**Kick-off: long-endurance quadcopter with camera, searchlight and loudspeaker**

Our patrol and inspection crews need a battery quadcopter that can stay over a site, watch it by day and night, light it and speak to people there. They fly the machines themselves and repair them in their own workshop. We plan for 120 a year.

**Flight**
- Hover for 1.8 h on one charge, at about 900 W, in still air at sea level with no payloads fitted. Supply 44.4 V nominal, as in our other equipment.
- Take-off mass at most 10 kg with battery, camera, searchlight and loudspeaker.
- Lift a further 5 kg under the belly, on four M3 screws at 106 x 60 mm. Full thrust must then be at least 1.6 times the weight.

**Payloads**
- Our camera module is given: body 38 x 48 x 48 mm, 105 g, 12 V. It must look from 20° above the horizon to straight down, turn 130° either way, and stay level through 40° of roll.
- Searchlight of 4,000 lm, set by hand on the ground from 20 to 80° below the horizon.
- Loudspeaker of 15 W.
- Nothing carried as standard may come closer than 60 mm to flat ground, however it is aimed.

**Size**
- At most 1.2 x 1.4 m over the turning propellers.
- With the propellers off, it must stand in a vehicle locker of 550 x 550 mm, 600 mm high.

**Use and repair**
- Outdoors in light rain, from -20 to 40 °C.
- Packing, unpacking and battery changes by hand, without tools.
- A broken arm, leg or ground-contact part must be replaceable with hand tools, without scrapping its neighbours.

Layout, materials, processes and suppliers are open.

# The design

## What 1.8 hours of hover demands

900 W for 1.8 h is 1.6 kWh. Two 22.2 V, 36 Ah packs in series give 44.4 V and 1,598 Wh.

The mass budget is 8.2 kg with the three payloads. My estimate for the pieces as sized is 9.1 kg, or 8.3 kg without payloads, so I size on the higher figures:

- **Hover, no payloads:** 81 N on four discs of 508 mm needs 520 W ideally. With a figure of merit of 0.72, 86% in motors and controllers, and 15 W of avionics, that is 855 W.
- **Full payload:** 14.1 kg, or 34.6 N a rotor.
- **Full thrust:** 60.5 N a rotor, at the motor's peak of 1.5 N m.
- **Hard landing, taken as 3 g at 14.1 kg:** 207 N a leg.

## Four large rotors in a small locker

| Choice | Taken | Rejected | Why it loses |
|---|---|---|---|
| Rotors | four, 508 mm (20 inch) | four, 380 or 466 mm | 1,140 or 930 W in hover, and even 930 W lasts only 1.72 h |
| Arm fold | downward | sideways | an arm reaches 324 mm past its pivot, but front and rear pivots are 305 mm apart, so arms at one height collide |
| Cells | semi-solid, 380 Wh/kg | ordinary, about 200 Wh/kg | 8 kg of packs instead of 4.2 kg breaks the 10 kg limit |
| Battery access | rear drawer | roof hatch | two packs measure 154 x 195 mm; the hatch opens 102 x 148 mm |

The rotors stand on a rectangle of 579 x 776 mm, which leaves 71 mm between the closest tips and stays 113 mm inside the 1.2 m limit.

## An arm joint that thrust closes

The fold axis lies 26.5 mm below the axis of the arm's tube. Thrust therefore presses the top of the hinge leaf against its root: 60.5 N x 299 mm = 18.1 N m, over 47 mm, is 385 N. The lock carries only the arm's weight and landing shocks. It is a spring pin in a tongue on the leaf, freed by a button under the canopy's edge. Disc springs give the fold about 1 N m of friction against 0.8 N m of arm weight, so an arm stays where it is left.

The arm tube is 25 x 1 mm. At the leaf's mouth it sees 60.5 N x 263 mm / 435 mm³ = 37 MPa.

Each propeller stays on a hub that screws into its motor by hand. The threads are handed so that the drive tightens them.

## Two decks, a box and removable legs

Two 2 mm plates, 46 mm apart, clamp the hinge roots and leg brackets between them. Electronics fill the bay. The battery box hangs below on four corner posts.

I choose phenolic laminate for most plates and tubes. It has half aluminium's density, does not conduct beside 44 V wiring and lets radio through. Strength is its weak side; I allow 50 MPa. Decks, floor and leg tubes see more than that in a hard landing, so they are glass-epoxy laminate.

Each leg head slides up into a T-slot until a spring pin locks it. Arms, legs and skids sit in slit sockets, each drawn tight by one M3 screw and a sleeve nut, whose barrel also pins the tube. A leg tube is held so at both ends, by the head and by the tee on the skid, and both can be used again when it breaks.

## Changing 4.2 kg of battery by hand

Two knobs release the drawer, and a catch stops it 140 mm out, where its handle can be taken. A floating plug mates as the drawer closes. Four motors draw up to 4 x 32 = 128 A, so the fuse and the main connectors are rated for 150 A.

The nylon rails are 231 mm long. Between 20 and -20 °C each end moves about 0.4 mm on its panel, so they sit on a 2 mm elastic bond.

## Axes: need against supply

| Axis | Needs | Has |
|---|---|---|
| Rotor | 34.6/60.5 x 1.5 = 0.86 N m, hover at 14.1 kg | 0.94 rated, 1.5 peak |
| Camera yaw | 0.016 N m at 30° of tilt (estimate); acceleration has still to be added | 0.022 rated, 0.045 peak |
| Camera roll | 0.25 kg x (0.045 m)² x 21 rad/s² = 0.011 N m at most | 0.035 rated |
| Camera pitch | 0.18 kg, likewise: 0.008 N m at most | 0.035 rated |

The 21 rad/s² reaches 120°/s in 0.1 s. The gimbal motors drive directly, on their own bearings; an idler bearing supports the ball's other side. Rubber dampers carry the gimbal, and two pins catch it if they fail.

The lamp's aluminium cone is also the cooler for its 29 W LED. Spring washers hold its tilt.

## Pieces and processes at 120 a year

| Pieces | Material | Process and what it asks |
|---|---|---|
| Decks, box floor | glass-epoxy laminate (FR4) | routed with carbide cutters under dust extraction; flat outlines, inside radii of 1.6 mm or more in windows |
| Box panels, tray | phenolic laminate | routed sheet; flat outlines, the same radii |
| Arm, skid tubes | phenolic laminate | sawn, cross-drilled in a jig |
| Leg tubes | glass-epoxy laminate (FR4) | likewise, under dust extraction |
| Hinges, motor mounts, leg fittings, yoke, yaw arm | aluminium 7075-T6 | milled; pockets with cutter radii |
| Posts, liners, lamp sink and bracket | aluminium 6061-T6 | sawn, turned or milled bar |
| Hinge and lock pins | stainless 420 | turned, hardened, ground |
| Canopy | ASA | vacuum-formed; 1° draft, rounded edges |
| Horn, drum, ball, cheeks, rails | PA12 | nylon powder printing; no mould at this volume |
| Reflector | aluminium 1050 | spun |
| Skid caps | EPDM | compression-moulded |

Motors, propellers, controllers, packs, connectors, camera, LED and loudspeaker driver are bought.

## Wires, assembly and service

Three phase wires run inside each arm, with a loop for the fold. Camera leads pass through the gimbal's hollow shafts. Service loops let the floor come down 130 mm before anything is unplugged.

Assembly starts at the lower deck: box posts and panels, controllers and power board, arms and leg brackets on dowels, then the upper deck and canopy. Gimbal, lamp, rails and loaded drawer go on the floor, which is plugged in and screwed under the box. Legs and propellers come last. The packs make the floor's power lead live before it is plugged in, so the drawer must move to the end of this order.

## Verdicts

| Target | Verdict |
|---|---|
| 1.8 h at 900 W, 44.4 V | 1,598 Wh / 855 W = 1.87 h, to empty: not shown, with only 4% to spare on an estimate and no landing reserve. A thrust stand must confirm time, thrust and torque; if time falls short, mass must come off |
| 10 kg | open until weighed: 9.1 kg is an estimate, only 9% under the limit and over my 8.2 kg budget |
| 5 kg more, M3 at 106 x 60 mm | screw pattern met; strength met on estimate except in the skid tubes, which must become glass-epoxy: the lower deck beside a leg bracket is estimated at 66 MPa under 50 N and 125 MPa in a 3 g landing, and its glass-epoxy breaks only above 200 MPa, where phenolic would reach its 50 MPa at 38 N; to be load-tested |
| Thrust 1.6 times weight | 242 N / 138 N = 1.75; to be tested |
| Camera 20° up to 90° down, yaw 130°, roll 40° | met: 30° up to 90° down, yaw 150°, roll 45° |
| Searchlight | tilt met, 15 to 90°; 4,000 lm is the LED's bare rating, before reflector losses, and its driver dims it from 60 °C, so light output and cooling in 40 °C air have to be worked out; **full beam missed at shallow tilt**: at 20° the camera ball's centre lies only 27 mm off the beam's axis, and the gimbal shades part of the light until the lamp points about 50° down. The lamp must move out from behind the gimbal; its new place has to be worked out against camera view, ground clearance and balance |
| Loudspeaker | driver and amplifier are rated 15 W, but a bridge amplifier on 12 V gives 12² / (2 x 8) = 9 W into 8 ohms: missed unless it steps the voltage up; otherwise the driver must be a 4 ohm one |
| 60 mm ground clearance | met: 69 mm at the lamp's worst tilt |
| 1.2 x 1.4 m | met: 1,087 x 1,284 mm |
| Locker, 550 x 550 x 600 mm | met: about 492 x 468 x 536 mm |
| Rain, -20 to 40 °C | to be tested; the hatch is sealed, the floor has open vents. Pack output at -20 °C and heat under the canopy at 40 °C must be worked out first |
| No tools for packing and battery | met: buttons free the arms, knobs the drawer, and propellers unscrew by hand |
| Replaceable arms, legs, skids | met for skids, and for arms and legs except that a broken tube takes its bonded liners with it, two in an arm and one in a leg; liners come bonded in the spare tube. Whether you count them as part of it is open; if not, they must become removable |

Weak spots I accept or must settle:

- **Laminate.** At 3 g and 14.1 kg a leg tube sees 207 N x 107 mm / 270 mm³ = 82 MPa, and the decks an estimated 125 MPa. Both exceed phenolic's 50 MPa, and still do without the extra 5 kg, at 53 and about 81 MPa. With the extra 5 kg, the floor's strips between the vents reach about 3 x 12.5 N x 35 mm / 10.4 mm³ = 126 MPa as well. Decks, floor and leg tubes are therefore glass-epoxy laminate, which breaks only above 200 MPa and, like phenolic, neither conducts nor blocks radio; it adds about 330 cm³ x 0.5 g/cm³ = 0.17 kg. The phenolic skid tubes must follow: on ground that bears only their ends, they see 97 N x 186 mm / 270 mm³ = 67 MPa. Until load tests confirm it, the extra payload stays below 38 N, and below 14 N on phenolic skid tubes.
- **Arm stiffness.** At a modulus of 7 GPa, full thrust bends an arm by about 9 mm; its natural frequency must be set against rotor speed, and vibration needs testing.
- **Endurance.** Rotor efficiency and cell energy both sit at the good end of what is sold. With payloads, hover takes about 980 W and lasts 1.6 h. A thrust stand must confirm this.
- **Folding with propellers on.** Parked blades reach some 215 mm below the skids, so the aircraft must be lifted or the propellers spun off.

The model that follows doesn't yet show the lamp's new place, a sure 15 W from the loudspeaker, glass-epoxy skid tubes or the drawer fitted last. These hold up its release: without the first three the aircraft falls short of your brief.

design.py (build123d, millimetres) builds the pieces and their assembly, and ends with product, the parts list, where each made piece names the folder of its shop programs. Its other words: bodies: what moves as one, the first standing still; joins: how the copies of a body hold; joints: a tree, each at 0 in the pose drawn; after: joints that move first; holds_by: the pair that keeps a setting, or hand, or load; stops: copies that meet at the end of a range; followers: pushed along until they touch; springs: their two ends; cables: drawn only; order: each copy with the way it comes from, and how far; show: about six seconds of the product at work; comes_out: pulls right out; in_place: wound, tied or threaded where it sits; limbs: a latch, tab or flap that bends as part of its piece; carries: the load of its use; yearly: how many are made in a year; spec: the ratings, loads, sizes and flows of such a product; drives: what moves each axis; tools: tool points with their payload; balances: it walks, flies, swims or balances. Part 1 of 4:

FILE: design.py
"""Long-endurance quadcopter with loudspeaker, searchlight and ball camera. The nose points to -y, the left side to +x."""

import functools
import math

from build123d import *


# ---------------------------------------------------------------- materials and threads
CARBON, GLASS = "phenolic laminate", "FR4"
ALLOY, BAR_ALLOY, STEEL, HARD_STEEL, NYLON = "aluminium 7075-T6", "aluminium 6061-T6", "stainless steel 303", "stainless steel 420", "PA12"
PITCH = {2: 0.4, 2.5: 0.45, 3: 0.5, 4: 0.7, 6: 1}  # each screw in a metal thread takes medium threadlocker
CLEAR = {2: 2.4, 2.2: 2.6, 2.5: 2.9, 2.9: 3.4, 3: 3.4, 4: 4.5}
PILOT = {2.2: 1.7, 2.9: 2.3}  # for thread-forming screws in plastics
BOND = 0.1  # glue gap on a diameter
TUBE_BOND, END_GAP = 0.3, 0.5
# Arms, legs and skids are bolted in slit sockets, so that each can be replaced: an M3 screw and a sleeve nut through socket and tube draw the socket tight, and the nut's barrel pins the tube
CLAMP_PLAY, SLIT, SCREW_SPOT, NUT_SPOT = 0.1, 2, 6.5, 7.5
BARREL_D, BARREL_HOLE, BARREL_CLEAR, BARREL_HEAD, BARREL_HEAD_T, BARREL_TAP, ARM_BARREL, LEG_BARREL = 4, 4.1, 4.2, 7, 1.5, 9, 25, 20
ARM_SEAT, HEAD_SEAT, TEE_SEAT = 14, 12.5, 11.6  # from the tube's axis to the spot faces
LEAD = 0.4  # lead-in chamfer
PRESS, SOFT_PRESS = 0.02, 0.08  # interference on a diameter: pins, plastic sleeves
DOWEL_D, DOWEL_L, DOWEL_SEAT, DOWEL_HOLE, DOWEL_SLOT = 3, 8, 2.99, 3.1, 4.1  # two under each root and bracket drop into a hole and a slot; the upper plate is only screwed
RETAINER = 0.02  # gap for retaining compound in a bearing seat that gets hot
CUTTER_R = 1.6  # least inside radius of routed plates and windows

# ---------------------------------------------------------------- heights and plates
PLATE = 2
FLOOR_Z, SKIRT_Z, ARM_Z, ROOF_Z = 216, 328, 365.5, 429.5
DECK_Z, BAY = 338, 46  # underside of the lower plate, and the room between the plates
FLOOR_TOP, DECK_TOP = FLOOR_Z + PLATE, DECK_Z + PLATE
UPPER_Z = DECK_TOP + BAY
UPPER_TOP = UPPER_Z + PLATE
TOP_X, TOP_FRONT, TOP_REAR, TOP_T = 65, -112, 64, 2
TOP_SCREW, TOP_HOLE, COUNTERSINK = 2.5, 3, 1.3
TOP_Y = (TOP_FRONT + TOP_REAR) / 2
GASKET_T, GASKET_GAP, HATCH_RIM = 3, 2, 14  # foam, its squeezed height, and its width
TOP_Z = ROOF_Z + GASKET_GAP
POST_D, POST_TAP = 6, 8


def quarters(*points):
    """Each point with its mirror images about both axes."""
    return [(sx * x, sy * y) for x, y in points for sy in (-1, 1) for sx in (1, -1)]


def pair(x, y=0):
    return [(x, y), (-x, y)]


def polar(radius, count, start=0):
    return [(radius * math.cos(math.radians(start + 360 * k / count)), radius * math.sin(math.radians(start + 360 * k / count))) for k in range(count)]


def ring_of(quarter):
    """A closed outline from its quarter in +x, +y."""
    half = quarter + [(-x, y) for x, y in reversed(quarter)]
    return half + [(-x, -y) for x, y in half]


TOP_POSTS = [(x, TOP_Y + y) for x, y in quarters((TOP_X - HATCH_RIM / 2, (TOP_REAR - TOP_FRONT - HATCH_RIM) / 2))]
FRAME_POSTS = quarters((45, 138), (88, 45))

# ---------------------------------------------------------------- arms: x along the tube from the fold, z up from the tube's axis
MOTOR_X, MOTOR_Y, ARM_ANGLE, REACH = 289.5, 388, 52, 299
TUBE_D, TUBE_WALL = 25, 1
FOLD_DROP, KNUCKLE_R, HINGE_W, FOLD = 26.5, 5, 36, 91
SLEEVE_D, SLEEVE_END = 30, 36
TUBE_START, TUBE_END = -2, REACH - 20  # socket floors
ARM_CLAMPS, SLIT_END = (25, REACH - 42), 11
LINER_L, LINER_WALL = 20, 1.1
HINGE_PIN, BUSH_D, BUSH_L, BUSH_FLANGE, BUSH_LIP, KNUCKLE_W = 5, 7, 8, 10, 1, 18  # flanged bushes
PIVOT_HEAD, PIVOT_SEAT, PIVOT_THREAD, PIVOT_THREAD_L, PIVOT_RELIEF, PIVOT_SLOT, PIVOT_PLAY = 7, 2, 4, 5.5, 1.2, 1, 0.02  # the hinge pin is a shoulder screw
# Two nested pairs of disc springs, 2.5 high when free, press with 650 N: about 1 N m of friction holds the arm, which weighs 0.8 N m, at any angle
DISC_D, DISC_BORE, DISC_PAIR, DISC_STACK, DISC_GAP = 10, 5.2, 1, 2.12, 2.6
FORK = (-KNUCKLE_W / 2 - BUSH_LIP - DISC_GAP, KNUCKLE_W / 2 + BUSH_LIP)  # inner faces of the leaf's lugs
NOTCH_GAP, LEAF_BORE, LEAF_BEVEL, LEAF_BUSH_BORE, KNUCKLE_BACK = 0.1, 14, 0.5, 12, -9
ROOT_LOW, ROOT_HIGH, HINGE_LOW = DECK_TOP - ARM_Z, UPPER_Z - ARM_Z, -FOLD_DROP - KNUCKLE_R
ROOT_BACK, ROOT_WEB, ROOT_LUG, ROOT_NOTCH = -31, -18, 9, 17
ROOT_SCREWS, ROOT_TAP, ROOT_DOWELS = [(-26, 13), (-26, -13), (-13.5, 0)], 11.5, [(-20.5, 13), (-20.5, -13)]
WINDOW_Y, WINDOW_Z, WINDOW_W, WINDOW_H, WINDOW_R = -4, -3, 18, 25, 5  # cable way through the root
LOCK_X, LOCK_Y, LOCK_TRAVEL = -11, 13, 5  # a button under the shell lifts a spring pin out of the leaf's tongue; pin, button and ramp are greased
LOCK_D, LOCK_TIP, LOCK_SHOULDER, LOCK_FLANGE, LOCK_FLANGE_T, LOCK_CBORE, LOCK_TAP = 6, 2, 14, 7.4, 1.2, 7.6, 9.5
LOCK_SPRING_L, LOCK_SPRING_BORE, LOCK_SCREW_L = 19, 5.2, 45
SPRING_D, LOCK_WIRE, DETENT_WIRE = 4.8, 0.5, 0.6
KNOB_D, KNOB_H, KNOB_PLAY, KNOB_BORE, KNOB_SEAT, KNOB_FLOOR = 8, 16, 0.1, 5.6, 3, 5
KNOB_LOW = SKIRT_Z - ARM_Z  # flush with the canopy's edge
TONGUE_W, TONGUE_LOW, TONGUE_HOLE = 9, -11, 6.2
RAMP = [(-14, 4.5), (-20, -2), (-23.5, -9.5)]  # x, z from crest to tip: a spiral about the fold that rises at 17 degrees
REBATE_Y, REBATE_LOW, REBATE_HIGH, REBATE_R = 7.3, -11.8, 7.6, 2.6  # room for the tongue

# ---------------------------------------------------------------- motor mount: z up from the tube's axis; motor: z up from the mount's top
MOUNT_IN, MOUNT_OUT, MOUNT_W, MOUNT_LOW, MOUNT_HIGH, MOUNT_BEVEL, MOUNT_END_BEVEL = -62, 15, 32, -14.5, 16, 5, 2
SLOPE_END, SLOPE_DROP = -44, 9
SCALLOP_X, SCALLOP_D = -60, 20  # trims the feather edge where the slope opens the socket
CUTAWAY_IN, CUTAWAY_OUT, CUTAWAY_TOP, CUTAWAY_R = -52, -21, -6, 3
POCKET_IN, POCKET_OUT, POCKET_W, POCKET_TOP, POCKET_R, WIRE_WAY = -18.5, 13.1, 21, 13, 3.1, 16  # open downward
MOUNT_HOLLOW_W, MOUNT_HOLLOW_LOW, MOUNT_HOLLOW_HIGH, MOUNT_HOLLOW_R = 29, -9, 10.5, 8  # the pocket is undercut to walls of 1.5
MOTOR_SCREWS, MOTOR_PILOT, LEAD_SLOT = quarters((10, 7.5)), 17, 7  # four M3 on a 25 circle
MOTOR_D, MOTOR_H, BASE_T, BASE_BEVEL = 51, 26, 2.5, 2
BASE_HUB_D, BASE_HUB_H, BASE_TAP, PILOT_H = 31, 4, 6, 1.5
LEAD_HOLE, LEAD_AT = 6.4, -15  # phase leads through the base
STATOR_D, STATOR_Z, STATOR_H, SLOTS, COIL_END, AIR_GAP, SHAFT_D = 46, 4.5, 14, 24, 1.5, 0.3, 6
BELL_BEVEL, BELL_LOW, BELL_UNDER, BELL_BOSS, BELL_BOSS_LOW = 3.5, 3.2, 21.5, 22, 18
VENTS, VENT_IN, VENT_OUT, VENT_ANGLE, VENT_R, VENT_FLOOR = 6, 13, 22, 30, 2, 23
PROP_PILOT, PROP_SCREWS, PROP_HUB_D, PROP_HUB_T, PROP_PLATE_T, PROP_ANGLE = 4, pair(6), 19, 3, 1, 21.5  # 4 mm pilot, two M3 at 12
# Quick release: each propeller stays screwed to a hub that spins into its bell by hand. The thread is right-handed on the anticlockwise motors and left-handed on the others,
# so that the drive, which never brakes, tightens it and a twist of the propeller frees it
RELEASE_D, RELEASE_PITCH, RELEASE_L, RELEASE_PROUD = 18, 1.5, 6.5, 0.3
# radius, leading edge, trailing edge, droop of the trailing edge, thickness
BLADE = [(7, 6, -6, 0, 2.4), (18, 7, -6.5, 0, 2.4), (29, 9, -6.5, 0.8, 2.4), (47, 11, -14, 5.5, 2.4), (66, 12, -20, 9, 2.4), (92, 12, -19, 8.5, 2.3),
         (126, 12, -17, 6.5, 2.1), (165, 11, -14, 4.5, 1.9), (203, 10, -12, 3, 1.6), (236, 8, -10, 1.6, 1.4), (249, 6, -9.5, 1, 1.2), (254, 1, -9, 0.6, 1)]

# ---------------------------------------------------------------- canopy: one skin that sheds rain and drains round the lower plate; only the hatch is sealed
SHELL_QUARTER = [(105, 55), (125, 77), (125, 135.8), (71, 178), (59, 178), (44, 160)]
SHELL_WALL, SHELL_R, EAVES_R = 1.2, 5, 4
SIDE_SLOPE, END_SLOPE = 29, 18.5
SHELL_DRAFT = 1  # the walls lean in
SHELL_PLAY, WINDOW_PLAY, DRAIN_GAP = 0.4, 0.7, 1
# Blocks bonded to the wall, on each lobe's flank and beside its hinge, stand on the lower plate and are screwed from below
LUG_INSET, HINGE_LUG, SHELL_LUG, SHELL_LUG_H, INSERT_D, INSERT_L = SHELL_WALL + 5.5, (-SHELL_WALL - 6.5, 30), 10, 8, 4, 5.7
SILL_X, SILL_T, SILL_FOOT = -1, 1.7, 3  # the canopy lifts off over the arms, so the strip under each hinge stays on the root

# ---------------------------------------------------------------- legs, on the +x side
TRACK, LEG_D, SPLAY = 233, 20, 19.5
SKID_FRONT, SKID_REAR = -246, 222
FOOT_D, FOOT_L, FOOT_TAPER, FOOT_NOSE, FOOT_NOSE_R, FOOT_BLEND, FOOT_EDGE = 25, 43, 24, 20.5, 9, 120, 1.2  # the end caps
FOOT_BORE, FOOT_STOP, FOOT_CORE, FOOT_WALL = 19.4, 15, 14, 4  # the rubber is stretched by 3 %, and its nose is hollow
SKID_Z = FOOT_D / 2
TEE_D, TEE_L, TEE_STUB, TEE_BEVEL, TEE_BLEND = 24.6, 34, 17, 0.6, 4
TEE_SOCKET, TEE_CLAMP, TEE_TOP, TEE_CORE = 20, 33, 43, 15  # along the leg from the skid's axis: floor, screw and mouth of the leg tube's socket
BRACKET_X, BRACKET_OUT, BRACKET_W, BRACKET_LOW, BRACKET_HIGH = 105.5, 133, 34, 352, 402
HEAD_W, HEAD_OUT, HEAD_LOW, HEAD_HIGH = 22, 135, 322, 405
RIB_X, RIB_T, RIB_W, SLIDE_PLAY, SLIDE_LEAD, RIB_LEAD = 110, 5, 27, 0.1, 1.5, 1  # T-slot
RIB_RAMP, RIB_RAMP_ANGLE = 2.7, 15  # it pushes the lock pin back as the leg goes on
BEAM_IN, BEAM_W, BEAM_FLANGE, BEAM_WEB, BEAM_R = 73, 18, 10, 9, 4.5  # the bracket's I-beam between the plates
BEAM_WINDOW, BEAM_WINDOW_R = [(76, 4.5), (102.5, 4.5), (102.5, 20), (93, 20), (93, 12.5), (76, 12.5)], 3.2  # x, and z above and below the lock's bore
JAW_HOLLOW_IN, JAW_HOLLOW_OUT, JAW_HOLLOW_W, JAW_HOLLOW_H, JAW_HOLLOW_R = 117.5, 130.5, 31, 44, 10  # the cheeks are hollowed behind the leg's head
BEAM_SCREWS, BEAM_TAP, BEAM_DOWELS = [(77, 0), (89, 5.5), (89, -5.5)], 7, [(82.5, 5.5), (82.5, -5.5)]
HEAD_WINDOW, CLIP_WINDOW, HEAD_WINDOW_R = (117, 133, 372, 402), (117.5, 125, 356, 370), 3.2
SOCKET_END, HEAD_CLAMP = 347, 340  # along the leg from the skid's axis
HEAD_SLIT = (SOCKET_END - 30, SOCKET_END - SLIT)  # through both thin walls of the socket
LEG_LINER_L, SPIGOT_D, SPIGOT_L, SPIGOT_BORE = 26, 12, 11, 6  # the liner reaches on into the head's solid metal
DETENT_Z, DETENT_D, DETENT_BORE, DETENT_NOSE, DETENT_HOLE, DETENT_TIP = 363, 4.9, 5, 4, 4.2, 2.5  # a square-ended spring pin locks the leg
DETENT_STOP, DETENT_COLLAR, DETENT_SPRING_L, DETENT_PLUG, DETENT_TAP = 107, 10, 18, 6, 8
BUTTON_D, BUTTON_T, BUTTON_BORE, BUTTON_TRAVEL, BUTTON_RELIEF = 14, 3, 14.3, 3, 0.7  # a flush button pushes the pin out of the head
BUTTON_GROOVE, BUTTON_CLIP_D, BUTTON_CLIP_T = 3.2, 7, 0.6  # DIN 6799

# ---------------------------------------------------------------- battery box and drawer
BOX_X, BOX_Y, PANEL, SKIN = 95, 131, 1.5, 0.8  # door and lintel; the bonded walls
FLOOR_X, FLOOR_Y = 102, 157
CORNER, CORNER_TAP = 8, 9  # square posts inside the corners
CORNER_HOLE, CORNER_HOLES = 6, range(30, 103, 8)  # drilled across for lightness
CORNER_POSTS = quarters((BOX_X - SKIN - CORNER / 2, BOX_Y - PANEL - CORNER / 2))
BOX_H = DECK_Z - FLOOR_TOP
DOOR_LOW, DOOR_HIGH, LINTEL_LOW = 221.5, 325, 326
PACK_W, PACK_L, PACK_H, PACK_Y, PAD_T = 76, 195, 72, 9, 2
PACKS_X = PACK_W + PAD_T / 2  # foam between the packs gives them room to swell
LINK_X, POLE_X, LEADS_Y = 35, 43, -62  # both leads of each pack leave side by side at its front end, far from the compass
TRAY_X, TRAY_FRONT, TRAY_RISE, TRAY_WINDOW = 82, -106, 6, (58, 43, 8)
RAIL_IN, RAIL_WEB, RAIL_OUT, RAIL_FRONT, RAIL_REAR, RAIL_PLAY = 79, 84.3, BOX_X - SKIN, -110, 121, 0.2  # bonded to the side panels
RAIL_BOND, RAIL_RIB = 2, 3
RAIL_H = 2 * TRAY_RISE + PLATE + RAIL_PLAY
RAIL_SCREWS = [(88, y) for y in (-100, -25, 25, 100)]
TRAY_Z = FLOOR_TOP + TRAY_RISE
TRAY_TOP = TRAY_Z + PLATE
STRAPS, STRAP_W, STRAP_T, HANDLE_RISE = [PACK_Y + y for y in (-55, 0, 55)], 20, 1, 14
ANGLE_L, ANGLE_W, ANGLE_H, ANGLE_T, ANGLE_HOLE, DOOR_SCREWS, TRAY_SCREWS = 156, 15, 20, 2, 9.5, (-20, 20), (-36, 36)
BACKSTOP_L, BACKSTOP_Y = 110, BOX_Y - PANEL - ANGLE_T - ANGLE_W  # a second, padded angle stops both packs short of the door's screws
BACKSTOP_HOLE, BACKSTOP_PAD = BOX_Y - PANEL - ANGLE_HOLE - BACKSTOP_Y, BACKSTOP_Y - PACK_Y - PACK_L / 2
CAM_REACH, CAM_W, CAM_T, CAM_LEAD, CAM_GAP = 23.5, 12, 3, 0.8, 0.1  # shut, each cam lies on its rail behind a corner post
POST_FACE = BOX_Y - PANEL - CORNER
CAM_SPACER = CORNER - ANGLE_T + CAM_GAP
PLUNGER_D, PLUNGER_L, PLUNGER_BALL, PLUNGER_STROKE, CAM_DIMPLE = 4, 6, 2.5, 0.5, 1.8  # a ball in each rear post keeps its cam shut and presses the drawer home
LATCH_X, LATCH_Z = 70, FLOOR_TOP + RAIL_H + CAM_W / 2
LATCH_TURN = 180 + math.degrees(math.asin((LATCH_Z - TRAY_TOP - 2 * ANGLE_T - CAM_W / 2) / (CAM_REACH - CAM_W / 2)))  # open, the cam lies on the foot of the packs' stop
LATCH_H, LATCH_NECK, LATCH_NECK_H, LATCH_SHANK, LATCH_HOLE, LATCH_FLATS, LATCH_TAP, LATCH_GAP = 14, 13, 4, 6, 6.2, 4.5, 6.5, 0.8
WING_TIP, WING_TAIL, WING_T = 15, 8, 6  # the knob's wing shows its state: level and inward when shut
CATCH_AT, CATCH_X, CATCH_T, CATCH_STEM, CATCH_ROOT, CATCH_LOW, CATCH_H = 140, 85, 3, 6, 32, 244, 22  # it stops the drawer so far out, until a thumb presses it in
CATCH_BARB, CATCH_LAND, CATCH_LEAD, CATCH_BEND, CATCH_FOOT, CATCH_FOOT_L = 3.5, 1.5, 10, 3.5, 56, 5.8
CATCH_Y = BOX_Y - PANEL - ANGLE_W - CATCH_FOOT_L / 2 - 0.1
CATCH_SCREWS = [(x, CATCH_Y) for x in (61, 73)]
PAYLOAD_HOLES, CABLE_CLIPS = quarters((53, 30)), [(0, -50), (0, 60)]  # M3 for other payloads
# Blind-mate battery connector: the drawer carries the fuse and the shrouded socket, and the pins are on the dead side
MATE_X, MATE_W, MATE_PITCH, MATE_Z, MATE_TOP, MATE_GAP, PLUG_DEPTH = 50, 36, 13, 235, 244, 0.5, 22
SOCKET_DEPTH = PACK_Y - PACK_L / 2 - PAD_T - TRAY_FRONT  # foam lies between it and the packs
CONTACT_D, CONTACT_L, PRONG_D, PRONG_L, PRONG_PITCH = 6, 11, 4, 15, 28  # the prongs lead, and bring the plug into line
FLOAT_HOLE, FLOAT_BORE, PLUG_FEET = 7, 4, quarters((12, 6))  # the plug floats 0.5 each way on rubber grommets
# Every lead between deck and floor has a plug and a service loop behind the front panel, so that the floor comes down 130 before anything is unplugged
INLET, INLET_AT, LEAD_PLUG, PLUG_NOSE, PLUG_BARB = (44, 18, 14, 36), (-12, -116.5, 0), (26, 13, 16), (22, 9, 10), 0.5
LOOP_X, POWER_LOOP_X, LOOP_STEP, FLOOR_DROP = 80, 88, 4, 130
ANTENNAS, ANTENNA_D, ANTENNA_END, SMA_D, SMA_HOLE = pair(109, 98), 9, 241, 6.35, 6.5  # SMA bulkheads

# ---------------------------------------------------------------- avionics
BOARD_W, BOARD_L, BOARD_T, BOARD_RISE, BOARD_HOLES = 84, 104, 1.6, 10, quarters((37, 47))
BOARD_Z = DECK_TOP + BOARD_RISE
VOLTS, MOTOR_AMPS = 44.4, 32
BOARD_PLUGS = {"plus": (-9, -41), "minus": (9, -41), "avionics": (-9, 46), "link": (-37, 0), "horn": (9, 46), "gimbal": (-24, -47), "lamp": (24, -47)}
ESC_PLUGS = quarters((33, 27))
# length, width, height, screw spacing
ESC, SENSOR, DRIVER, LINK, COUPLER = (62, 24, 11, 50), (44, 15, 20, 28), (32, 20, 11, 22), (60, 36, 14, 46), (22, 10, 8, 12)
AUTOPILOT, STABILISER, AMPLIFIER = (62, 44, 16, 40), (44, 18, 10, 32), (36, 20, 9, 24)
SUPPLY_SOCKET, SPEAKER_SOCKET, SPEAKER_SOCKET_Y, AERIAL_SOCKET, AERIAL_SOCKET_X, JACK_DEPTH = (7.4, 5.8), (6, 4.5), 4.5, 3, -12, 4  # in the amplifier's edges: JST XH, JST PH, MMCX
GNSS_D, GNSS_H, GNSS_PITCH, SOCKET_INSET = 50, 14, 30, 5
# x, y, turn
ESC_AT, SENSOR_AT, DRIVER_AT = [(x, y, 90) for x, y in quarters((60, 76))], (-12, -98, 0), (24, -80, 90)
HORN_COUPLER_AT, LAMP_COUPLER_AT = (44, 18, 90), (-29, -117.5, 90)
LINK_AT, GNSS_AT, AUTOPILOT_AT, STABILISER_AT = (0, -88, 0), (0, 104, 0), (0, -10, 90), (-61, -119.5, 0)
SWITCH_AT, SWITCH_HOLE = (0, 145), 7.2
GROMMET_HOLE, GROMMET_BORE, GROMMET_LIP = 22, 19, 1.5
DECK_GROMMET, UPPER_GROMMETS = (26, -112), [(0, 52), (52, -50), (-52, -50)]
UPPER_QUARTER = [(100, 112), (115, 136), (87, 158), (60, 146)]
# Air comes in through the floor, passes packs and boards, and leaves downward under the shell's overhang. Places, width, length, corner radius:
FLOOR_VENTS = [(quarters((42, 67)), 60, 56, 10), (pair(42), 60, 40, 10)]
# The lower plate stays whole along its sides, where it carries the box to the legs' brackets
DECK_WINDOWS = [([(0, 0)], 56, 76, 8), ([(0, 91)], 80, 64, 8), ([(-16, -80)], 48, 44, 8), ([INLET_AT[:2]], LEAD_PLUG[0] + 2, LEAD_PLUG[1] + 2, 2)]
DECK_VENTS = [([(0, -144)], 44, 12, 4), (pair(18, 143), 14, 12, 4), (quarters((110, 113)), 13, 14, 4)]
UPPER_WINDOWS = [(pair(59, 92), 52, 52, 10), (pair(63, -83), 50, 28, 10), ([AUTOPILOT_AT[:2]], 40, 84, 10), ([(51, -14)], 30, 34, 10), ([(-51, 6)], 30, 74, 10),
                 ([(0, -120)], 72, 18, 8)]  # the outer ones give on the motors' plugs
DAMPER_D, DAMPER_GAP, DAMPER_NECK, DAMPER_LIP, DAMPER_LIP_T = 7, 7, 3.6, 5.6, 1.2
SHELF_W, SHELF_L, SHELF_DAMPERS, SHELF_WINDOWS = 64, 84, quarters((27, 37)), [(pair(16), 20, 56, 5)]
SHELF_Z = UPPER_TOP + DAMPER_GAP

# ---------------------------------------------------------------- loudspeaker: y along the horn, z up from its axis
HORN_Z, HORN_WALL, NECK_D, NECK_Y, BULKHEAD_T = 498.5, 1.8, 66, -46, 3
FLARE = [(-91, 130, 70, 9), (-80, 106, 68, 13), (-64, 81, 66, 23), (NECK_Y + 1, 65, 65, 32.3)]  # y, width, height, corner radius
CAP_D, CAP_FRONT, CAP_REAR = 38, -86, -28
THROAT_D, THROAT_MOUTH, THROAT_END = 10, 15, -73  # inner tube of the folded horn
DRUM_D, DRUM_FRONT, DRUM_REAR, DRUM_R, DRUM_LAP = 75, -16, 24, 2, 4
SPEAKER_D, SPEAKER_L, SPEAKER_FLANGE, SPEAKER_FLANGE_T = 44, 20, 64, 2
SPEAKER_Y = DRUM_FRONT + DRUM_LAP
SPEAKER_TAGS, SPEAKER_TAGS_Z = 25, 14  # its terminal block: how far out, and how far back
HORN_SCREWS, HORN_BOSS, HORN_BOSS_L, HORN_SEAT = polar(28, 3, 90), 8.5, 10, 4
STAND_Y, STAND_W, STAND_L, STAND_FOOT, STAND_FOOT_L, STAND_FOOT_T = 7, 28, 18, 56, 22, 3
STAND_SCREWS, STAND_HOLE = pair(9.5, STAND_Y), 6
WHIP_X, WHIP_Z, WHIP_Y, WHIP_D, WHIP_L, AMPLIFIER_Z = 18, 16, 35, 5, 47, -7  # the radio's aerial lies close behind the drum

# ---------------------------------------------------------------- searchlight: z along the beam from the pivot
LAMP_Y, LAMP_Z, LAMP_TILT, LAMP_RANGE = 141.5, 185, 38, (15, 90)
CONE_Z, CONE_L, CONE_NECK, CONE_MOUTH, CONE_T, CONE_R = 21, 85, 28, 94, 1.2, 2  # the cone is the LED's cooler; LED, cone and sink meet on thermal paste
LUG_BAR, LUG_W, LUG_BACK, COLLAR_Z = 26, 16.8, -13, 17
STOP_R, STOP_PIN, STOP_SLOT, LAMP_PIVOT, PIVOT_HOLE, WAVE_GAP = 8.5, 3, 3.1, 4, 4.3, 0.6
LED_D, LED_T, LED_BOSS, LED_SCREWS, LED_TAP, LED_WIRE, LED_WIRE_HOLE, LED_SLEEVE = 23, 3, 13, polar(9, 2, 45), 5.5, 9.3, 3.4, 35
TERMINAL_D, TERMINAL_H, TERMINAL_DEPTH = 4.4, 5.5, 4  # in the LED's holder, over the wire hole
CLEVIS_W, CLEVIS_L, CLEVIS_BASE, CLEVIS_R = 34, 26, 3, 5
CLEVIS_SCREWS, CLEVIS_TAP, CLEVIS_CBORE = quarters((13, 7)), 7, 7.5
LAMP_SLOT = (108, 20, 6)  # y, length and width of the cable slot in the floor

# ---------------------------------------------------------------- gimbal, about the ball's centre
BALL_Y, BALL_Z, BALL_R, BALL_FACE, FACE_BLEND, BALL_SIDE, BALL_WALL = -113, 121.5, 45, -38.5, 28, 35.2, 1.6
BALL_SPLIT, BALL_SCREWS, CAMERA_SCREWS = -16, [(20, 28), (-20, -28)], [(0, 30), (0, -30)]
WINDOWS, GLASS_T, GLASS_SINK, FACE_T = {"thermal": (0, -12.5, 24), "zoom": (11.5, 13, 15), "wide": (-10.5, 12, 11), "laser": (-10, 22, 6)}, 1, 4, 5.5
CAMERA_W, CAMERA_H, CAMERA_FRONT, CAMERA_REAR, CAMERA_EAR = 38, 48, -23, 25, -20  # balanced about the pitch axis
CHEEK_X, CHEEK_D, CHEEK_END = 35.8, 52, 12  # the rim keeps a land, and so does the mouth over the yoke
COVER, COVER_R, COVER_PROUD = (-19, 10, -10, 18), 2.5, 1.5  # the raised rectangular cover on each cheek: y from and to, z from and to
COVER_SEAT, COVER_PLAY, ACCESS_D = 0.5, 0.15, 16.2  # it lies in a recess, on silicone that peels, and shuts the way to the pitch axis's screws
YOKE_X, YOKE_T, YOKE_H, YOKE_REAR, YOKE_FRONT, YOKE_R = 41, 4, 20, 54, -10, 4
YOKE_WALL, YOKE_HOLLOW_R, YOKE_HOLLOW_X, YOKE_HOLLOW_Y = 1.5, 8, 15, 19  # hollowed inside: what hangs behind the yaw axis is kept light
YAW_MOTOR, TILT_MOTOR = (21, 14, 17), (26, 11, 26)  # diameter, length, diameter of the foot
HOLLOW, GIMBAL_SCREWS, GIMBAL_TAP, ROTOR_PILOT, ROTOR_PILOT_H, PILOT_BUSH_L = 5, polar(6, 4, 45), 4.6, 8, 1, 3
END_STOP_R, END_STOP_PIN, END_STOP_LUG = 5, 1.4, 2.8  # pin and lug in each motor meet at 155 degrees either way
IDLER_BORE, IDLER_D, IDLER_W, IDLER_SPLIT = 10, 19, 5, 12.9  # bearing 6800
IDLER_HEAD, IDLER_HEAD_T, IDLER_HOLE, STATOR_PILOT_L = 12, 1, 6, 3
YAW_W, YAW_TOP, YAW_T, YAW_KNEE, YAW_ELBOW, YAW_PLATE = 18, 68.5, 6, 31, 20, 4
YAW_SEAT = YAW_TOP - YAW_T + YAW_PLATE
YAW_INNER_KNEE, YAW_INNER_ELBOW, YAW_R, CHANNEL_W, CHANNEL_L, CHANNEL_DEPTH, CHANNEL_R = 26, 14.5, 4, 15, 52, 5.5, 4.5
YAW_FACE = YOKE_REAR + TILT_MOTOR[1]
CRADLE_Z = YAW_SEAT + YAW_MOTOR[1]
HANGER_Z = CRADLE_Z + PLATE + DAMPER_GAP
GIMBAL_DAMPERS, DAMPER_PAD, FRAME_BAR, HANGER_SCREWS, HANGER_W, HANGER_L = quarters((23, 23)), 8, 4, pair(16), 42, 30
PRESS_NUT, PRESS_NUT_SHANK, PRESS_NUT_H, FLOOR_HOLE, FLOOR_BORE = 5.6, 4.2, 1.5, 18, 15  # the hanger stays on the gimbal, whose plug passes the floor's grommet
# Two pins hang from the hanger through the cradle without touching it; their heads catch it before a damper can pull out
DROP_PINS, DROP_PIN, DROP_HEAD, DROP_HOLE, DROP_PAD, DROP_GAP, DROP_NUT_ROOM = [(12, 12), (-12, -12)], 5, 10, 7, 11, 2, 7
DROP_L = DAMPER_GAP + PLATE + DROP_GAP
PITCH_FACE, MOTOR_BORE = YOKE_X - YOKE_T, HOLLOW / 2 + 1
PITCH_FOOT = PITCH_FACE - TILT_MOTOR[1]
HANGER_GAP = FLOOR_Z - BALL_Z - HANGER_Z - PLATE

# ---------------------------------------------------------------- places
X, Y, Z = Vector(1, 0, 0), Vector(0, 1, 0), Vector(0, 0, 1)
CORNERS = quarters((1, 1))  # front left, front right, rear left, rear right
HEADINGS = [math.degrees(math.atan2(sy * math.sin(math.radians(ARM_ANGLE)), sx * math.cos(math.radians(ARM_ANGLE)))) for sx, sy in CORNERS]
ARMS = [Pos(sx * MOTOR_X, sy * MOTOR_Y, ARM_Z) * Rot(0, 0, heading) * Pos(-REACH, 0, 0) for (sx, sy), heading in zip(CORNERS, HEADINGS)]
HANDS = [-sx * sy for sx, sy in CORNERS]  # 1: anticlockwise from above
MOTORS = [arm * Pos(REACH, 0, MOUNT_HIGH) for arm in ARMS]
ROTORS = [motor * Rot(0, 0, hand * PROP_ANGLE - heading) for motor, hand, heading in zip(MOTORS, HANDS, HEADINGS)]
SIDES = [Rot(0, 0, 0), Rot(0, 0, 180)]
LEG = Pos(TRACK, 0, SKID_Z) * Rot(0, -SPLAY, 0)  # z up along the leg from the skid's axis
BALL, HORN = Pos(0, BALL_Y, BALL_Z), Pos(0, 0, HORN_Z)
CLEVIS = Pos(0, LAMP_Y, LAMP_Z)
LAMP = CLEVIS * Rot(90 + LAMP_TILT, 0, 0)
STOP_AT = polar(STOP_R, 1, sum(LAMP_RANGE) / 2)[0]  # y, z of the lamp's stop pin


def spot(place, *point):
    """Where a point of a placed frame lies."""
    return (place * Pos(*point)).position


def way(place, direction):
    return spot(place, *direction) - place.position


def facing(point, direction):
    """A place whose z axis has that direction."""
    return Plane(tuple(point), z_dir=direction).location


def plan(places, points):
    return [tuple(spot(place, x, y, 0))[:2] for place in places for x, y in points]


def standing(at, z):
    return Pos(at[0], at[1], z) * Rot(0, 0, at[2])


def feet(at, pitch):
    return plan([standing(at, 0)], pair(pitch / 2))


FLANK = Vector(*SHELL_QUARTER[1]) - Vector(*SHELL_QUARTER[0])
FLANK_LUG = Vector(*SHELL_QUARTER[0]) + FLANK / 2 + Z.cross(FLANK).normalized() * LUG_INSET
CANOPY_LUGS = ([Pos(sx * FLANK_LUG.X, sy * FLANK_LUG.Y, DECK_TOP) * Rot(0, 0, sx * sy * X.get_angle(FLANK)) for sx, sy in CORNERS]
               + [arm * Pos(HINGE_LUG[0], -hand * HINGE_LUG[1], ROOT_LOW) for arm, hand in zip(ARMS, HANDS)])
SHELL_LUGS = plan(CANOPY_LUGS, [(0, 0)])
FRAME_SCREWS = plan(ARMS, ROOT_SCREWS) + plan(SIDES, BEAM_SCREWS) + FRAME_POSTS
UPPER_SCREWS = FRAME_SCREWS + plan(SIDES, BEAM_DOWELS)  # each bracket has two more, over its dowels
FRAME_DOWELS = plan(ARMS, ROOT_DOWELS) + plan(SIDES, BEAM_DOWELS)
DECK_UNITS = [point for at in ESC_AT for point in feet(at, ESC[3])] + feet(DRIVER_AT, DRIVER[3]) + feet(INLET_AT, INLET[3])
UPPER_UNITS = feet(LINK_AT, LINK[3]) + feet(GNSS_AT, GNSS_PITCH) + feet(HORN_COUPLER_AT, COUPLER[3])
PLUG_Y, SOCKET_Y, PLUG_Z = TRAY_FRONT - MATE_GAP - PLUG_DEPTH / 2, TRAY_FRONT + SOCKET_DEPTH / 2, FLOOR_TOP + GROMMET_LIP
PLUG_HOLES = [(MATE_X + x, PLUG_Y + y) for x, y in PLUG_FEET]
TRAY_UNITS = feet((MATE_X, SOCKET_Y, 0), PRONG_PITCH) + feet(SENSOR_AT, SENSOR[3])
FLOOR_UNITS = feet(STABILISER_AT, STABILISER[3]) + feet(LAMP_COUPLER_AT, COUPLER[3])
RAIL_HOLES = [(side * x, y) for side in (1, -1) for x, y in RAIL_SCREWS]


# ---------------------------------------------------------------- features
def boss(at, along, d, length, mode=Mode.ADD):
    with Locations(facing(at, along)):
        Cylinder(d / 2, length, align=(Align.CENTER, Align.CENTER, Align.MIN), mode=mode)


def bore(at, along, d, depth, lead=0):
    boss(at, along, d, depth, Mode.SUBTRACT)
    if lead:
        with Locations(facing(at, along)):
            Cone(d / 2 + lead, d / 2, lead, align=(Align.CENTER, Align.CENTER, Align.MIN), mode=Mode.SUBTRACT)


def tapped(at, along, d, depth):
    """A blind thread, with three pitches of core hole under it."""
    bore(at, along, d, depth)
    bore(at, along, d - PITCH[d], depth + 3 * PITCH[d])


def clamp_holes(at, along, seat):
    """The hole across a slit socket: the screw's spot face looks that way, and the sleeve nut's the other."""
    for side, hole, spot_face in ((1, CLEAR[3], SCREW_SPOT), (-1, BARREL_HOLE, NUT_SPOT)):
        bore(at, along * side, hole, seat)
        bore(Vector(at) + along * side * seat, along * side, spot_face, seat)


def slit(plane, start, end, depth):
    """A clamp's slit along the plane's x, from the tube's axis outward."""
    with BuildSketch(plane) as sketch:
        SlotCenterPoint(((start + end) / 2, 0), (end, 0), SLIT)
    extrude(sketch.sketch, depth, mode=Mode.SUBTRACT)


def block(x0, x1, y0, y1, z0, z1, mode=Mode.ADD):
    with Locations(((x0 + x1) / 2, (y0 + y1) / 2, (z0 + z1) / 2)):
        Box(abs(x1 - x0), abs(y1 - y0), abs(z1 - z0), mode=mode)


def holes(points, d):
    with Locations(*points):
        Circle(d / 2, mode=Mode.SUBTRACT)


def openings(rows):
    for points, width, length, radius in rows:
        with Locations(*points):
            RectangleRounded(width, length, radius, mode=Mode.SUBTRACT)


def outline(points, plane=Plane.XY, radius=0):
    with BuildSketch(plane) as sketch:
        Polygon(*points, align=None)
        if radius:
            fillet(sketch.vertices(), radius)
    return sketch.sketch


def panel(x0, x1, y0, y1, radius, plane=Plane.XY):
    return outline([(x0, y0), (x1, y0), (x1, y1), (x0, y1)], plane, radius)


def turned(*points):
    """A lathe profile of diameters and heights, revolved about z."""
    revolve(outline([(d / 2, z) for d, z in points], Plane.XZ), Axis.Z)


def sleeve(outer, inner, length, lead=0):
    with BuildPart() as part:
        if lead:
            turned((inner, 0), (outer - 2 * lead, 0), (outer, lead), (outer, length - lead), (outer - 2 * lead, length), (inner, length))
        else:
            turned((inner, 0), (outer, 0), (outer, length), (inner, length))
    return part.part


# ---------------------------------------------------------------- canopy
def shell_corners(inset):
    """The corners of the canopy's rim, drawn in by inset."""
    rim = Wire.make_polygon(ring_of(SHELL_QUARTER))
    if inset:
        rim = rim.offset_2d(-inset, Kind.INTERSECTION)
    return [tuple(edge @ 0)[:2] for edge in rim.order_edges()]


def on_lobe(point):
    """Whether a point lies at an outer corner of a lobe, rather than in a hollow between two lobes."""
    return any(math.dist((point.X, point.Y), corner) < SHELL_R for corner in quarters(*SHELL_QUARTER[1:-1]))


def shell_body(wall, margin=0):
    """The hipped solid of the canopy's outside, or of the room under it; margin carries it on below the rim."""
    run, low, top, lean = 150, SKIRT_Z - margin, ROOF_Z - wall, math.tan(math.radians(SHELL_DRAFT))
    with BuildPart() as part:
        with BuildSketch(Plane.XY.offset(low)) as rim:
            add(outline(shell_corners(wall - margin * lean)))
            fillet([corner for corner in rim.vertices() if not on_lobe(corner)], SHELL_R + wall)
        extrude(rim.sketch, top - low, dir=Z, taper=SHELL_DRAFT)
        for plane, start, end, slope in ((Plane.XZ, -TOP_X, TOP_X, SIDE_SLOPE), (Plane.YZ, TOP_FRONT, TOP_REAR, END_SLOPE)):
            inset, eaves = wall * math.tan(math.radians(slope / 2)), top - run * math.tan(math.radians(slope))
            start, end = start + inset, end - inset
            extrude(outline([(start - run, 0), (end + run, 0), (end + run, eaves), (end, top), (start, top), (start - run, eaves)], plane), 300, both=True, mode=Mode.INTERSECT)
        fillet([edge for edge in part.edges() if edge.bounding_box().size.Z > BAY and on_lobe(edge.center())], SHELL_R - wall)
        fillet([edge for edge in part.edges() if low + 1 < edge.bounding_box().min.Z < top - 0.1], EAVES_R - wall)  # eaves and hips
    return part.part


def hatch(z):
    return panel(-TOP_X + HATCH_RIM, TOP_X - HATCH_RIM, TOP_FRONT + HATCH_RIM, TOP_REAR - HATCH_RIM, 5, Plane.XY.offset(z))


ARM_NOTCH, LEG_NOTCH, NOTCH_TOP = HINGE_W / 2 + WINDOW_PLAY, BEAM_W / 2 + WINDOW_PLAY, UPPER_Z + WINDOW_PLAY


def make_canopy():
    """It comes down over hinges and leg brackets; the legs' heads cover their notches."""
    with BuildPart() as part:
        add(shell_body(0))
        add(shell_body(SHELL_WALL), mode=Mode.SUBTRACT)
        with Locations(*ARMS):
            block(-KNUCKLE_R, KNUCKLE_R, -ARM_NOTCH, ARM_NOTCH, SKIRT_Z - ARM_Z, NOTCH_TOP - ARM_Z, Mode.SUBTRACT)
        block(-BRACKET_X, BRACKET_X, -LEG_NOTCH, LEG_NOTCH, SKIRT_Z, NOTCH_TOP, Mode.SUBTRACT)
        extrude(hatch(ROOF_Z), SHELL_WALL, both=True, mode=Mode.SUBTRACT)  # service hatch
        for x, y in TOP_POSTS:
            bore((x, y, ROOF_Z), -Z, POST_D + 2 * SHELL_PLAY, SHELL_WALL)
    return part.part


def make_canopy_lug():
    with BuildPart() as part:
        Box(SHELL_LUG, SHELL_LUG, SHELL_LUG_H, align=(Align.CENTER, Align.CENTER, Align.MIN))
        bore((0, 0, 0), Z, INSERT_D, SHELL_LUG_H)
    return part.part


def make_sill():
    """It closes the canopy's notch under a hinge; its foot is bonded to the root's heel."""
    half = ARM_NOTCH - SHELL_PLAY
    with BuildPart() as part:
        block(SILL_X - SILL_T, SILL_X, -half, half, SKIRT_Z - ARM_Z, HINGE_LOW - WINDOW_PLAY)
        block(KNUCKLE_BACK, SILL_X, -KNUCKLE_W / 2, KNUCKLE_W / 2, HINGE_LOW - SILL_FOOT, HINGE_LOW)
    return part.part


def make_gasket():
    with BuildPart() as part:
        extrude(panel(-TOP_X, TOP_X, TOP_FRONT, TOP_REAR, 1), GASKET_T)
        extrude(hatch(0), GASKET_T, mode=Mode.SUBTRACT)
        for x, y in TOP_POSTS:
            bore((x, y, 0), Z, POST_D + SHELL_PLAY, GASKET_T)
    return part.part


def make_top_plate():
    with BuildPart() as part:
        with BuildSketch():
            add(panel(-TOP_X, TOP_X, TOP_FRONT, TOP_REAR, 1))
            holes(STAND_SCREWS, CLEAR[3])
            holes([(0, STAND_Y)], STAND_HOLE)
        extrude(amount=TOP_T)
        for x, y in TOP_POSTS:  # ISO 10642 heads lie flush
            bore((x, y, TOP_T), -Z, TOP_HOLE, TOP_T, COUNTERSINK)
    return part.part


# ---------------------------------------------------------------- centre frame
def make_lower_plate():
    with BuildPart() as part:
        with BuildSketch():
            add(outline(shell_corners(SHELL_WALL + DRAIN_GAP), radius=SHELL_R - SHELL_WALL - DRAIN_GAP))
            for arm, heading in zip(ARMS, HEADINGS):  # room for the hinge's lugs and knuckle, and for the lock's button
                for back, y, width, radius in ((-KNUCKLE_R, 0, HINGE_W + 5, CUTTER_R), (KNUCKLE_BACK, 0, KNUCKLE_W + 3, CUTTER_R), (LOCK_X - KNOB_D / 2, LOCK_Y, KNOB_D + 1, KNOB_D / 2)):
                    with Locations(Pos(*plan([arm], [(10 + back - SHELL_PLAY, y)])[0]) * Rot(0, 0, heading)):
                        RectangleRounded(20, width, radius, mode=Mode.SUBTRACT)
            openings(DECK_WINDOWS + DECK_VENTS)
            holes(FRAME_SCREWS + CORNER_POSTS + SHELL_LUGS + BOARD_HOLES + DECK_UNITS, CLEAR[3])
            holes(FRAME_DOWELS[::2], DOWEL_HOLE)
            for first, second in zip(FRAME_DOWELS[::2], FRAME_DOWELS[1::2]):  # each slot points at its hole
                with Locations(second):
                    SlotOverall(DOWEL_SLOT, DOWEL_HOLE, rotation=X.get_signed_angle(Vector(first) - Vector(second), Z), mode=Mode.SUBTRACT)
            holes(ANTENNAS, SMA_HOLE)
            holes([SWITCH_AT], SWITCH_HOLE)
            holes([DECK_GROMMET], GROMMET_HOLE)
        extrude(amount=PLATE)
    return part.part


def make_upper_plate():
    with BuildPart() as part:
        with BuildSketch():
            add(outline(ring_of(UPPER_QUARTER), radius=3))
            openings(UPPER_WINDOWS)
            holes(UPPER_SCREWS + TOP_POSTS + UPPER_UNITS, CLEAR[3])
            holes([(x, y + AUTOPILOT_AT[1]) for x, y in SHELF_DAMPERS], DAMPER_NECK)
            holes(UPPER_GROMMETS, GROMMET_HOLE)
        extrude(amount=PLATE)
    return part.part


def make_shelf():
    with BuildPart() as part:
        with BuildSketch():
            RectangleRounded(SHELF_W, SHELF_L, 5)
            openings(SHELF_WINDOWS)
            holes(SHELF_DAMPERS, DAMPER_NECK)
            holes(feet((0, 0, AUTOPILOT_AT[2]), AUTOPILOT[3]), CLEAR[3])
        extrude(amount=PLATE)
    return part.part


def post(length, top=3):
    with BuildPart() as part:
        Cylinder(POST_D / 2, length, align=(Align.CENTER, Align.CENTER, Align.MIN))
        chamfer(part.edges().filter_by(GeomType.CIRCLE), 0.3)
        tapped((0, 0, 0), Z, 3, POST_TAP)
        tapped((0, 0, length), -Z, top, POST_TAP)
    return part.part


def make_frame_post():
    return post(BAY)


def make_top_post():
    return post(TOP_Z - UPPER_TOP, TOP_SCREW)


def make_power_board():
    with BuildPart() as part:
        with BuildSketch():
            Rectangle(BOARD_W, BOARD_L)
            holes(BOARD_HOLES, 3.2)
        extrude(amount=BOARD_T)
    return part.part

# ---------------------------------------------------------------- folding arm
def make_hinge_root():
    half, face, low = HINGE_W / 2, -KNUCKLE_R, -FOLD_DROP
    with BuildPart() as part:
        block(face, KNUCKLE_R, -KNUCKLE_W / 2, KNUCKLE_W / 2, HINGE_LOW, low + KNUCKLE_R)
        # the knuckle's upper corner is round; its square heel stops the fold
        fillet(part.edges().filter_by(Axis.Y).group_by(Axis.X)[-1].sort_by(Axis.Z)[-1], KNUCKLE_R)
        block(ROOT_BACK, face, -half, half, ROOT_LOW, ROOT_HIGH)
        block(KNUCKLE_BACK, face, -KNUCKLE_W / 2, KNUCKLE_W / 2, HINGE_LOW, ROOT_LOW)  # backs the heel
        block(ROOT_BACK, ROOT_WEB, -half, half, ROOT_LOW + ROOT_LUG, ROOT_HIGH - ROOT_LUG, Mode.SUBTRACT)
        block(ROOT_BACK, ROOT_WEB, -ROOT_NOTCH / 2, ROOT_NOTCH / 2, ROOT_LOW, ROOT_HIGH, Mode.SUBTRACT)
        extrude(panel(WINDOW_Y - WINDOW_W / 2, WINDOW_Y + WINDOW_W / 2, WINDOW_Z - WINDOW_H / 2, WINDOW_Z + WINDOW_H / 2, WINDOW_R, Plane.YZ.offset(face)), ROOT_WEB - face, mode=Mode.SUBTRACT)
        extrude(panel(REBATE_Y, half + 10, REBATE_LOW, REBATE_HIGH, REBATE_R, Plane.YZ.offset(face)), ROOT_WEB - face, mode=Mode.SUBTRACT)
        for side in (1, -1):
            bore((0, side * KNUCKLE_W / 2, low), Y * -side, BUSH_D, KNUCKLE_W, LEAD)
        # the lock is guided on both sides of the tongue: by its pin above, and by its button below
        bore((LOCK_X, LOCK_Y, ROOT_HIGH), -Z, LOCK_CBORE, ROOT_HIGH - LOCK_SHOULDER)
        bore((LOCK_X, LOCK_Y, ROOT_HIGH), -Z, LOCK_D, ROOT_HIGH - REBATE_HIGH)
        bore((LOCK_X, LOCK_Y, ROOT_LOW), Z, KNOB_D, KNOB_LOW + KNOB_H + LOCK_TRAVEL - ROOT_LOW)
        bore((LOCK_X, LOCK_Y, ROOT_LOW), Z, LOCK_SPRING_BORE, KNOB_LOW + KNOB_FLOOR + LOCK_SPRING_L - ROOT_LOW)
        bore((LOCK_X, LOCK_Y, ROOT_LOW), Z, CLEAR[3], REBATE_LOW - ROOT_LOW)
        for x, y in ROOT_DOWELS:
            bore((x, y, ROOT_LOW), Z, DOWEL_SEAT, ROOT_LUG)
        for x, y in ROOT_SCREWS:
            for z, along in ((ROOT_LOW, Z), (ROOT_HIGH, -Z)):
                bore((x, y, z), along, 3, ROOT_TAP)
    return part.part


def make_hinge_leaf():
    half, face, (crest, _, tip) = HINGE_W / 2, -KNUCKLE_R, RAMP
    with BuildPart() as part:
        with BuildSketch(Plane.XZ):
            with Locations((0, -FOLD_DROP)):
                Rectangle(2 * KNUCKLE_R, ROOT_HIGH + FOLD_DROP, align=(Align.CENTER, Align.MIN))
                Circle(KNUCKLE_R)
        extrude(amount=half, both=True)
        boss((KNUCKLE_R, 0, 0), X, SLEEVE_D, SLEEVE_END - KNUCKLE_R)
        block(face, KNUCKLE_R, *FORK, HINGE_LOW, KNUCKLE_R + NOTCH_GAP - FOLD_DROP, Mode.SUBTRACT)
        # the tongue straddles the lock's screw, and its ramp lifts the pin as the arm comes up
        with BuildSketch(Plane.XZ.offset(-LOCK_Y)):
            with BuildLine():
                ThreePointArc(*RAMP)
                Polyline(tip, (tip[0], TONGUE_LOW), (face, TONGUE_LOW), (face, crest[1]), crest)
            make_face()
        extrude(amount=TONGUE_W / 2, both=True)
        bore((LOCK_X, LOCK_Y, crest[1]), -Z, TONGUE_HOLE, crest[1] - TONGUE_LOW)
        block(tip[0], LOCK_X, LOCK_Y - CLEAR[3] / 2, LOCK_Y + CLEAR[3] / 2, TONGUE_LOW, crest[1], Mode.SUBTRACT)
        bore((SLEEVE_END, 0, 0), -X, TUBE_D + CLAMP_PLAY, SLEEVE_END - TUBE_START, LEAD)
        bore((face, 0, 0), X, LEAF_BORE, KNUCKLE_R, LEAF_BEVEL)  # seat of the bush that the wires bend over
        bore((0, -half, -FOLD_DROP), Y, PIVOT_HEAD, half, LEAD)
        bore((0, FORK[1], -FOLD_DROP), Y, HINGE_PIN, PIVOT_SEAT)
        bore((0, FORK[1], -FOLD_DROP), Y, PIVOT_THREAD, half - FORK[1])
        slit(Plane.XY, SLIT_END, SLEEVE_END, -SLEEVE_D)
        clamp_holes((ARM_CLAMPS[0], 0, 0), Y, ARM_SEAT)
    return part.part


# along the hinge pin from its slotted face: where the head presses on the springs, and where the shoulder seats
PIVOT_NECK, PIVOT_SHOULDER = HINGE_W / 2 - FORK[1] - DISC_STACK, HINGE_W / 2 + FORK[1] + PIVOT_SEAT


def make_hinge_pin(stock=0):
    """A slip fit in both lugs; stock is left on the diameters for grinding."""
    head, journal, core = PIVOT_HEAD - PIVOT_PLAY + stock, HINGE_PIN - PIVOT_PLAY + stock, PIVOT_THREAD - 1
    thread, end = PIVOT_SHOULDER + PIVOT_RELIEF, PIVOT_SHOULDER + PIVOT_THREAD_L
    with BuildPart() as part:
        turned((0, 0), (head, 0), (head, PIVOT_NECK), (journal, PIVOT_NECK), (journal, PIVOT_SHOULDER), (core, PIVOT_SHOULDER), (core, thread),
               (PIVOT_THREAD, thread), (PIVOT_THREAD, end - LEAD), (PIVOT_THREAD - 2 * LEAD, end), (0, end))
        block(-PIVOT_HEAD, PIVOT_HEAD, -PIVOT_SLOT / 2, PIVOT_SLOT / 2, 0, 1.5 * PIVOT_SLOT, Mode.SUBTRACT)
    return part.part


def make_hinge_spring():
    cone = DISC_STACK / 2 - DISC_PAIR
    with BuildPart() as part:
        turned((DISC_BORE, 0), (DISC_D, cone), (DISC_D, DISC_STACK - cone), (DISC_BORE, DISC_STACK))
    return part.part


def make_hinge_bush():
    with BuildPart() as part:
        turned((HINGE_PIN + 0.05, -BUSH_L + BUSH_LIP), (BUSH_D, -BUSH_L + BUSH_LIP), (BUSH_D, 0), (BUSH_FLANGE, 0), (BUSH_FLANGE, BUSH_LIP), (HINGE_PIN + 0.05, BUSH_LIP))
    return part.part


def make_lock_pin(stock=0):
    """stock is left on the diameter for grinding."""
    body, top = LOCK_D - 0.05 + stock, LOCK_SHOULDER + LOCK_FLANGE_T
    with BuildPart() as part:
        turned((0, LOCK_TIP), (LOCK_D - 0.05 - 2 * LEAD, LOCK_TIP), (body, LOCK_TIP + LEAD + stock / 2), (body, LOCK_SHOULDER), (LOCK_FLANGE, LOCK_SHOULDER), (LOCK_FLANGE, top), (0, top))
        tapped((0, 0, LOCK_TIP), Z, 3, LOCK_TAP)
    return part.part


def make_lock_knob():
    """The push button: the screw's head lies flush in its face, and the spring stands in its back."""
    with BuildPart() as part:
        add(sleeve(KNOB_D - KNOB_PLAY, CLEAR[3], KNOB_H, 0.3))
        bore((0, 0, 0), Z, KNOB_BORE, KNOB_SEAT)
        bore((0, 0, KNOB_H), -Z, LOCK_SPRING_BORE, KNOB_H - KNOB_FLOOR)
    return part.part


def make_lock_spring():
    return sleeve(SPRING_D, SPRING_D - 2 * LOCK_WIRE, LOCK_SPRING_L)


def tube(d, start, end, cross_holes):
    with BuildPart() as part:
        turned((d - 2 * TUBE_WALL, start), (d, start), (d, end), (d - 2 * TUBE_WALL, end))
        for z, hole in cross_holes:
            bore((0, -d, z), Y, hole, 2 * d)
    return part.part


ARM_HOLES = [(x, BARREL_CLEAR) for x in ARM_CLAMPS]


def make_arm_tube():
    return tube(TUBE_D, TUBE_START + END_GAP, TUBE_END - END_GAP, ARM_HOLES)


def make_arm_liner():
    outer = TUBE_D - 2 * TUBE_WALL - TUBE_BOND
    with BuildPart() as part:
        with Locations((0, 0, -LINER_L / 2)):
            add(sleeve(outer, outer - 2 * LINER_WALL, LINER_L, 0.3))
        bore((0, -TUBE_D, 0), Y, BARREL_CLEAR, 2 * TUBE_D)
    return part.part


def make_motor_mount():
    half = MOUNT_W / 2
    with BuildPart() as part:
        block(MOUNT_IN, MOUNT_OUT, -half, half, MOUNT_LOW, MOUNT_HIGH)
        chamfer(part.edges().filter_by(Axis.X), MOUNT_BEVEL)
        for side in (1, -1):
            corner = [(MOUNT_OUT - MOUNT_END_BEVEL, side * half), (MOUNT_OUT, side * half), (MOUNT_OUT, side * (half - MOUNT_END_BEVEL))]
            extrude(outline(corner), MOUNT_HIGH, both=True, mode=Mode.SUBTRACT)
        extrude(outline([(MOUNT_IN, MOUNT_HIGH - SLOPE_DROP), (SLOPE_END, MOUNT_HIGH), (MOUNT_IN, MOUNT_HIGH)], Plane.XZ), half, both=True, mode=Mode.SUBTRACT)
        extrude(panel(CUTAWAY_IN, CUTAWAY_OUT, MOUNT_LOW - 10, CUTAWAY_TOP, CUTAWAY_R, Plane.XZ), half, both=True, mode=Mode.SUBTRACT)
        extrude(panel(POCKET_IN, POCKET_OUT, -POCKET_W / 2, POCKET_W / 2, POCKET_R, Plane.XY.offset(MOUNT_LOW)), POCKET_TOP - MOUNT_LOW, mode=Mode.SUBTRACT)
        extrude(panel(POCKET_IN, POCKET_OUT, -MOUNT_HOLLOW_W / 2, MOUNT_HOLLOW_W / 2, MOUNT_HOLLOW_R, Plane.XY.offset(MOUNT_HOLLOW_LOW)), MOUNT_HOLLOW_HIGH - MOUNT_HOLLOW_LOW, mode=Mode.SUBTRACT)
        bore((0, 0, MOUNT_HIGH), -Z, MOTOR_PILOT, MOUNT_HIGH - POCKET_TOP, LEAD)
        extrude(panel(POCKET_IN, 0, -LEAD_SLOT / 2, LEAD_SLOT / 2, POCKET_R, Plane.XY.offset(POCKET_TOP)), MOUNT_HIGH - POCKET_TOP, mode=Mode.SUBTRACT)
        bore((MOUNT_IN, 0, 0), X, TUBE_D + CLAMP_PLAY, TUBE_END - REACH - MOUNT_IN, LEAD)
        bore((SCALLOP_X, 0, 0), Z, SCALLOP_D, MOUNT_HIGH)
        bore((MOUNT_IN, 0, 0), X, WIRE_WAY, POCKET_IN + POCKET_R - MOUNT_IN)
        slit(Plane.XY, MOUNT_IN, CUTAWAY_IN + CUTAWAY_R, MOUNT_LOW)  # it runs on into the cut-away
        clamp_holes((ARM_CLAMPS[1] - REACH, 0, 0), Y, ARM_SEAT)
        for x, y in MOTOR_SCREWS:
            bore((x, y, POCKET_TOP), Z, CLEAR[3], MOUNT_HIGH - POCKET_TOP)
    return part.part


# ---------------------------------------------------------------- motor and propeller
def make_motor_stator():
    pilot, top, well = MOTOR_PILOT - 0.1, STATOR_Z + STATOR_H, BELL_BOSS_LOW - 0.5
    with BuildPart() as part:
        turned((SHAFT_D + 0.05, -PILOT_H), (pilot, -PILOT_H), (pilot, 0), (MOTOR_D - 2 * BASE_BEVEL, 0), (MOTOR_D, BASE_BEVEL), (MOTOR_D, BASE_T), (BASE_HUB_D, BASE_T), (BASE_HUB_D, STATOR_Z),
               (STATOR_D, STATOR_Z), (STATOR_D, top), (BELL_BOSS + 1, top), (BELL_BOSS + 1, well), (SHAFT_D + 0.05, well))
        with Locations((0, 0, STATOR_Z + STATOR_H / 2)), PolarLocations(STATOR_D / 2 - 4, SLOTS):  # coils
            Box(5, 3.8, STATOR_H + 2 * COIL_END)
        for x, y in MOTOR_SCREWS:
            bore((x, y, 0), Z, 3, BASE_TAP)
        for x, y in polar(LEAD_AT, 4):  # one passes the leads, the others air
            bore((x, y, 0), Z, LEAD_HOLE, BASE_HUB_H)
    return part.part
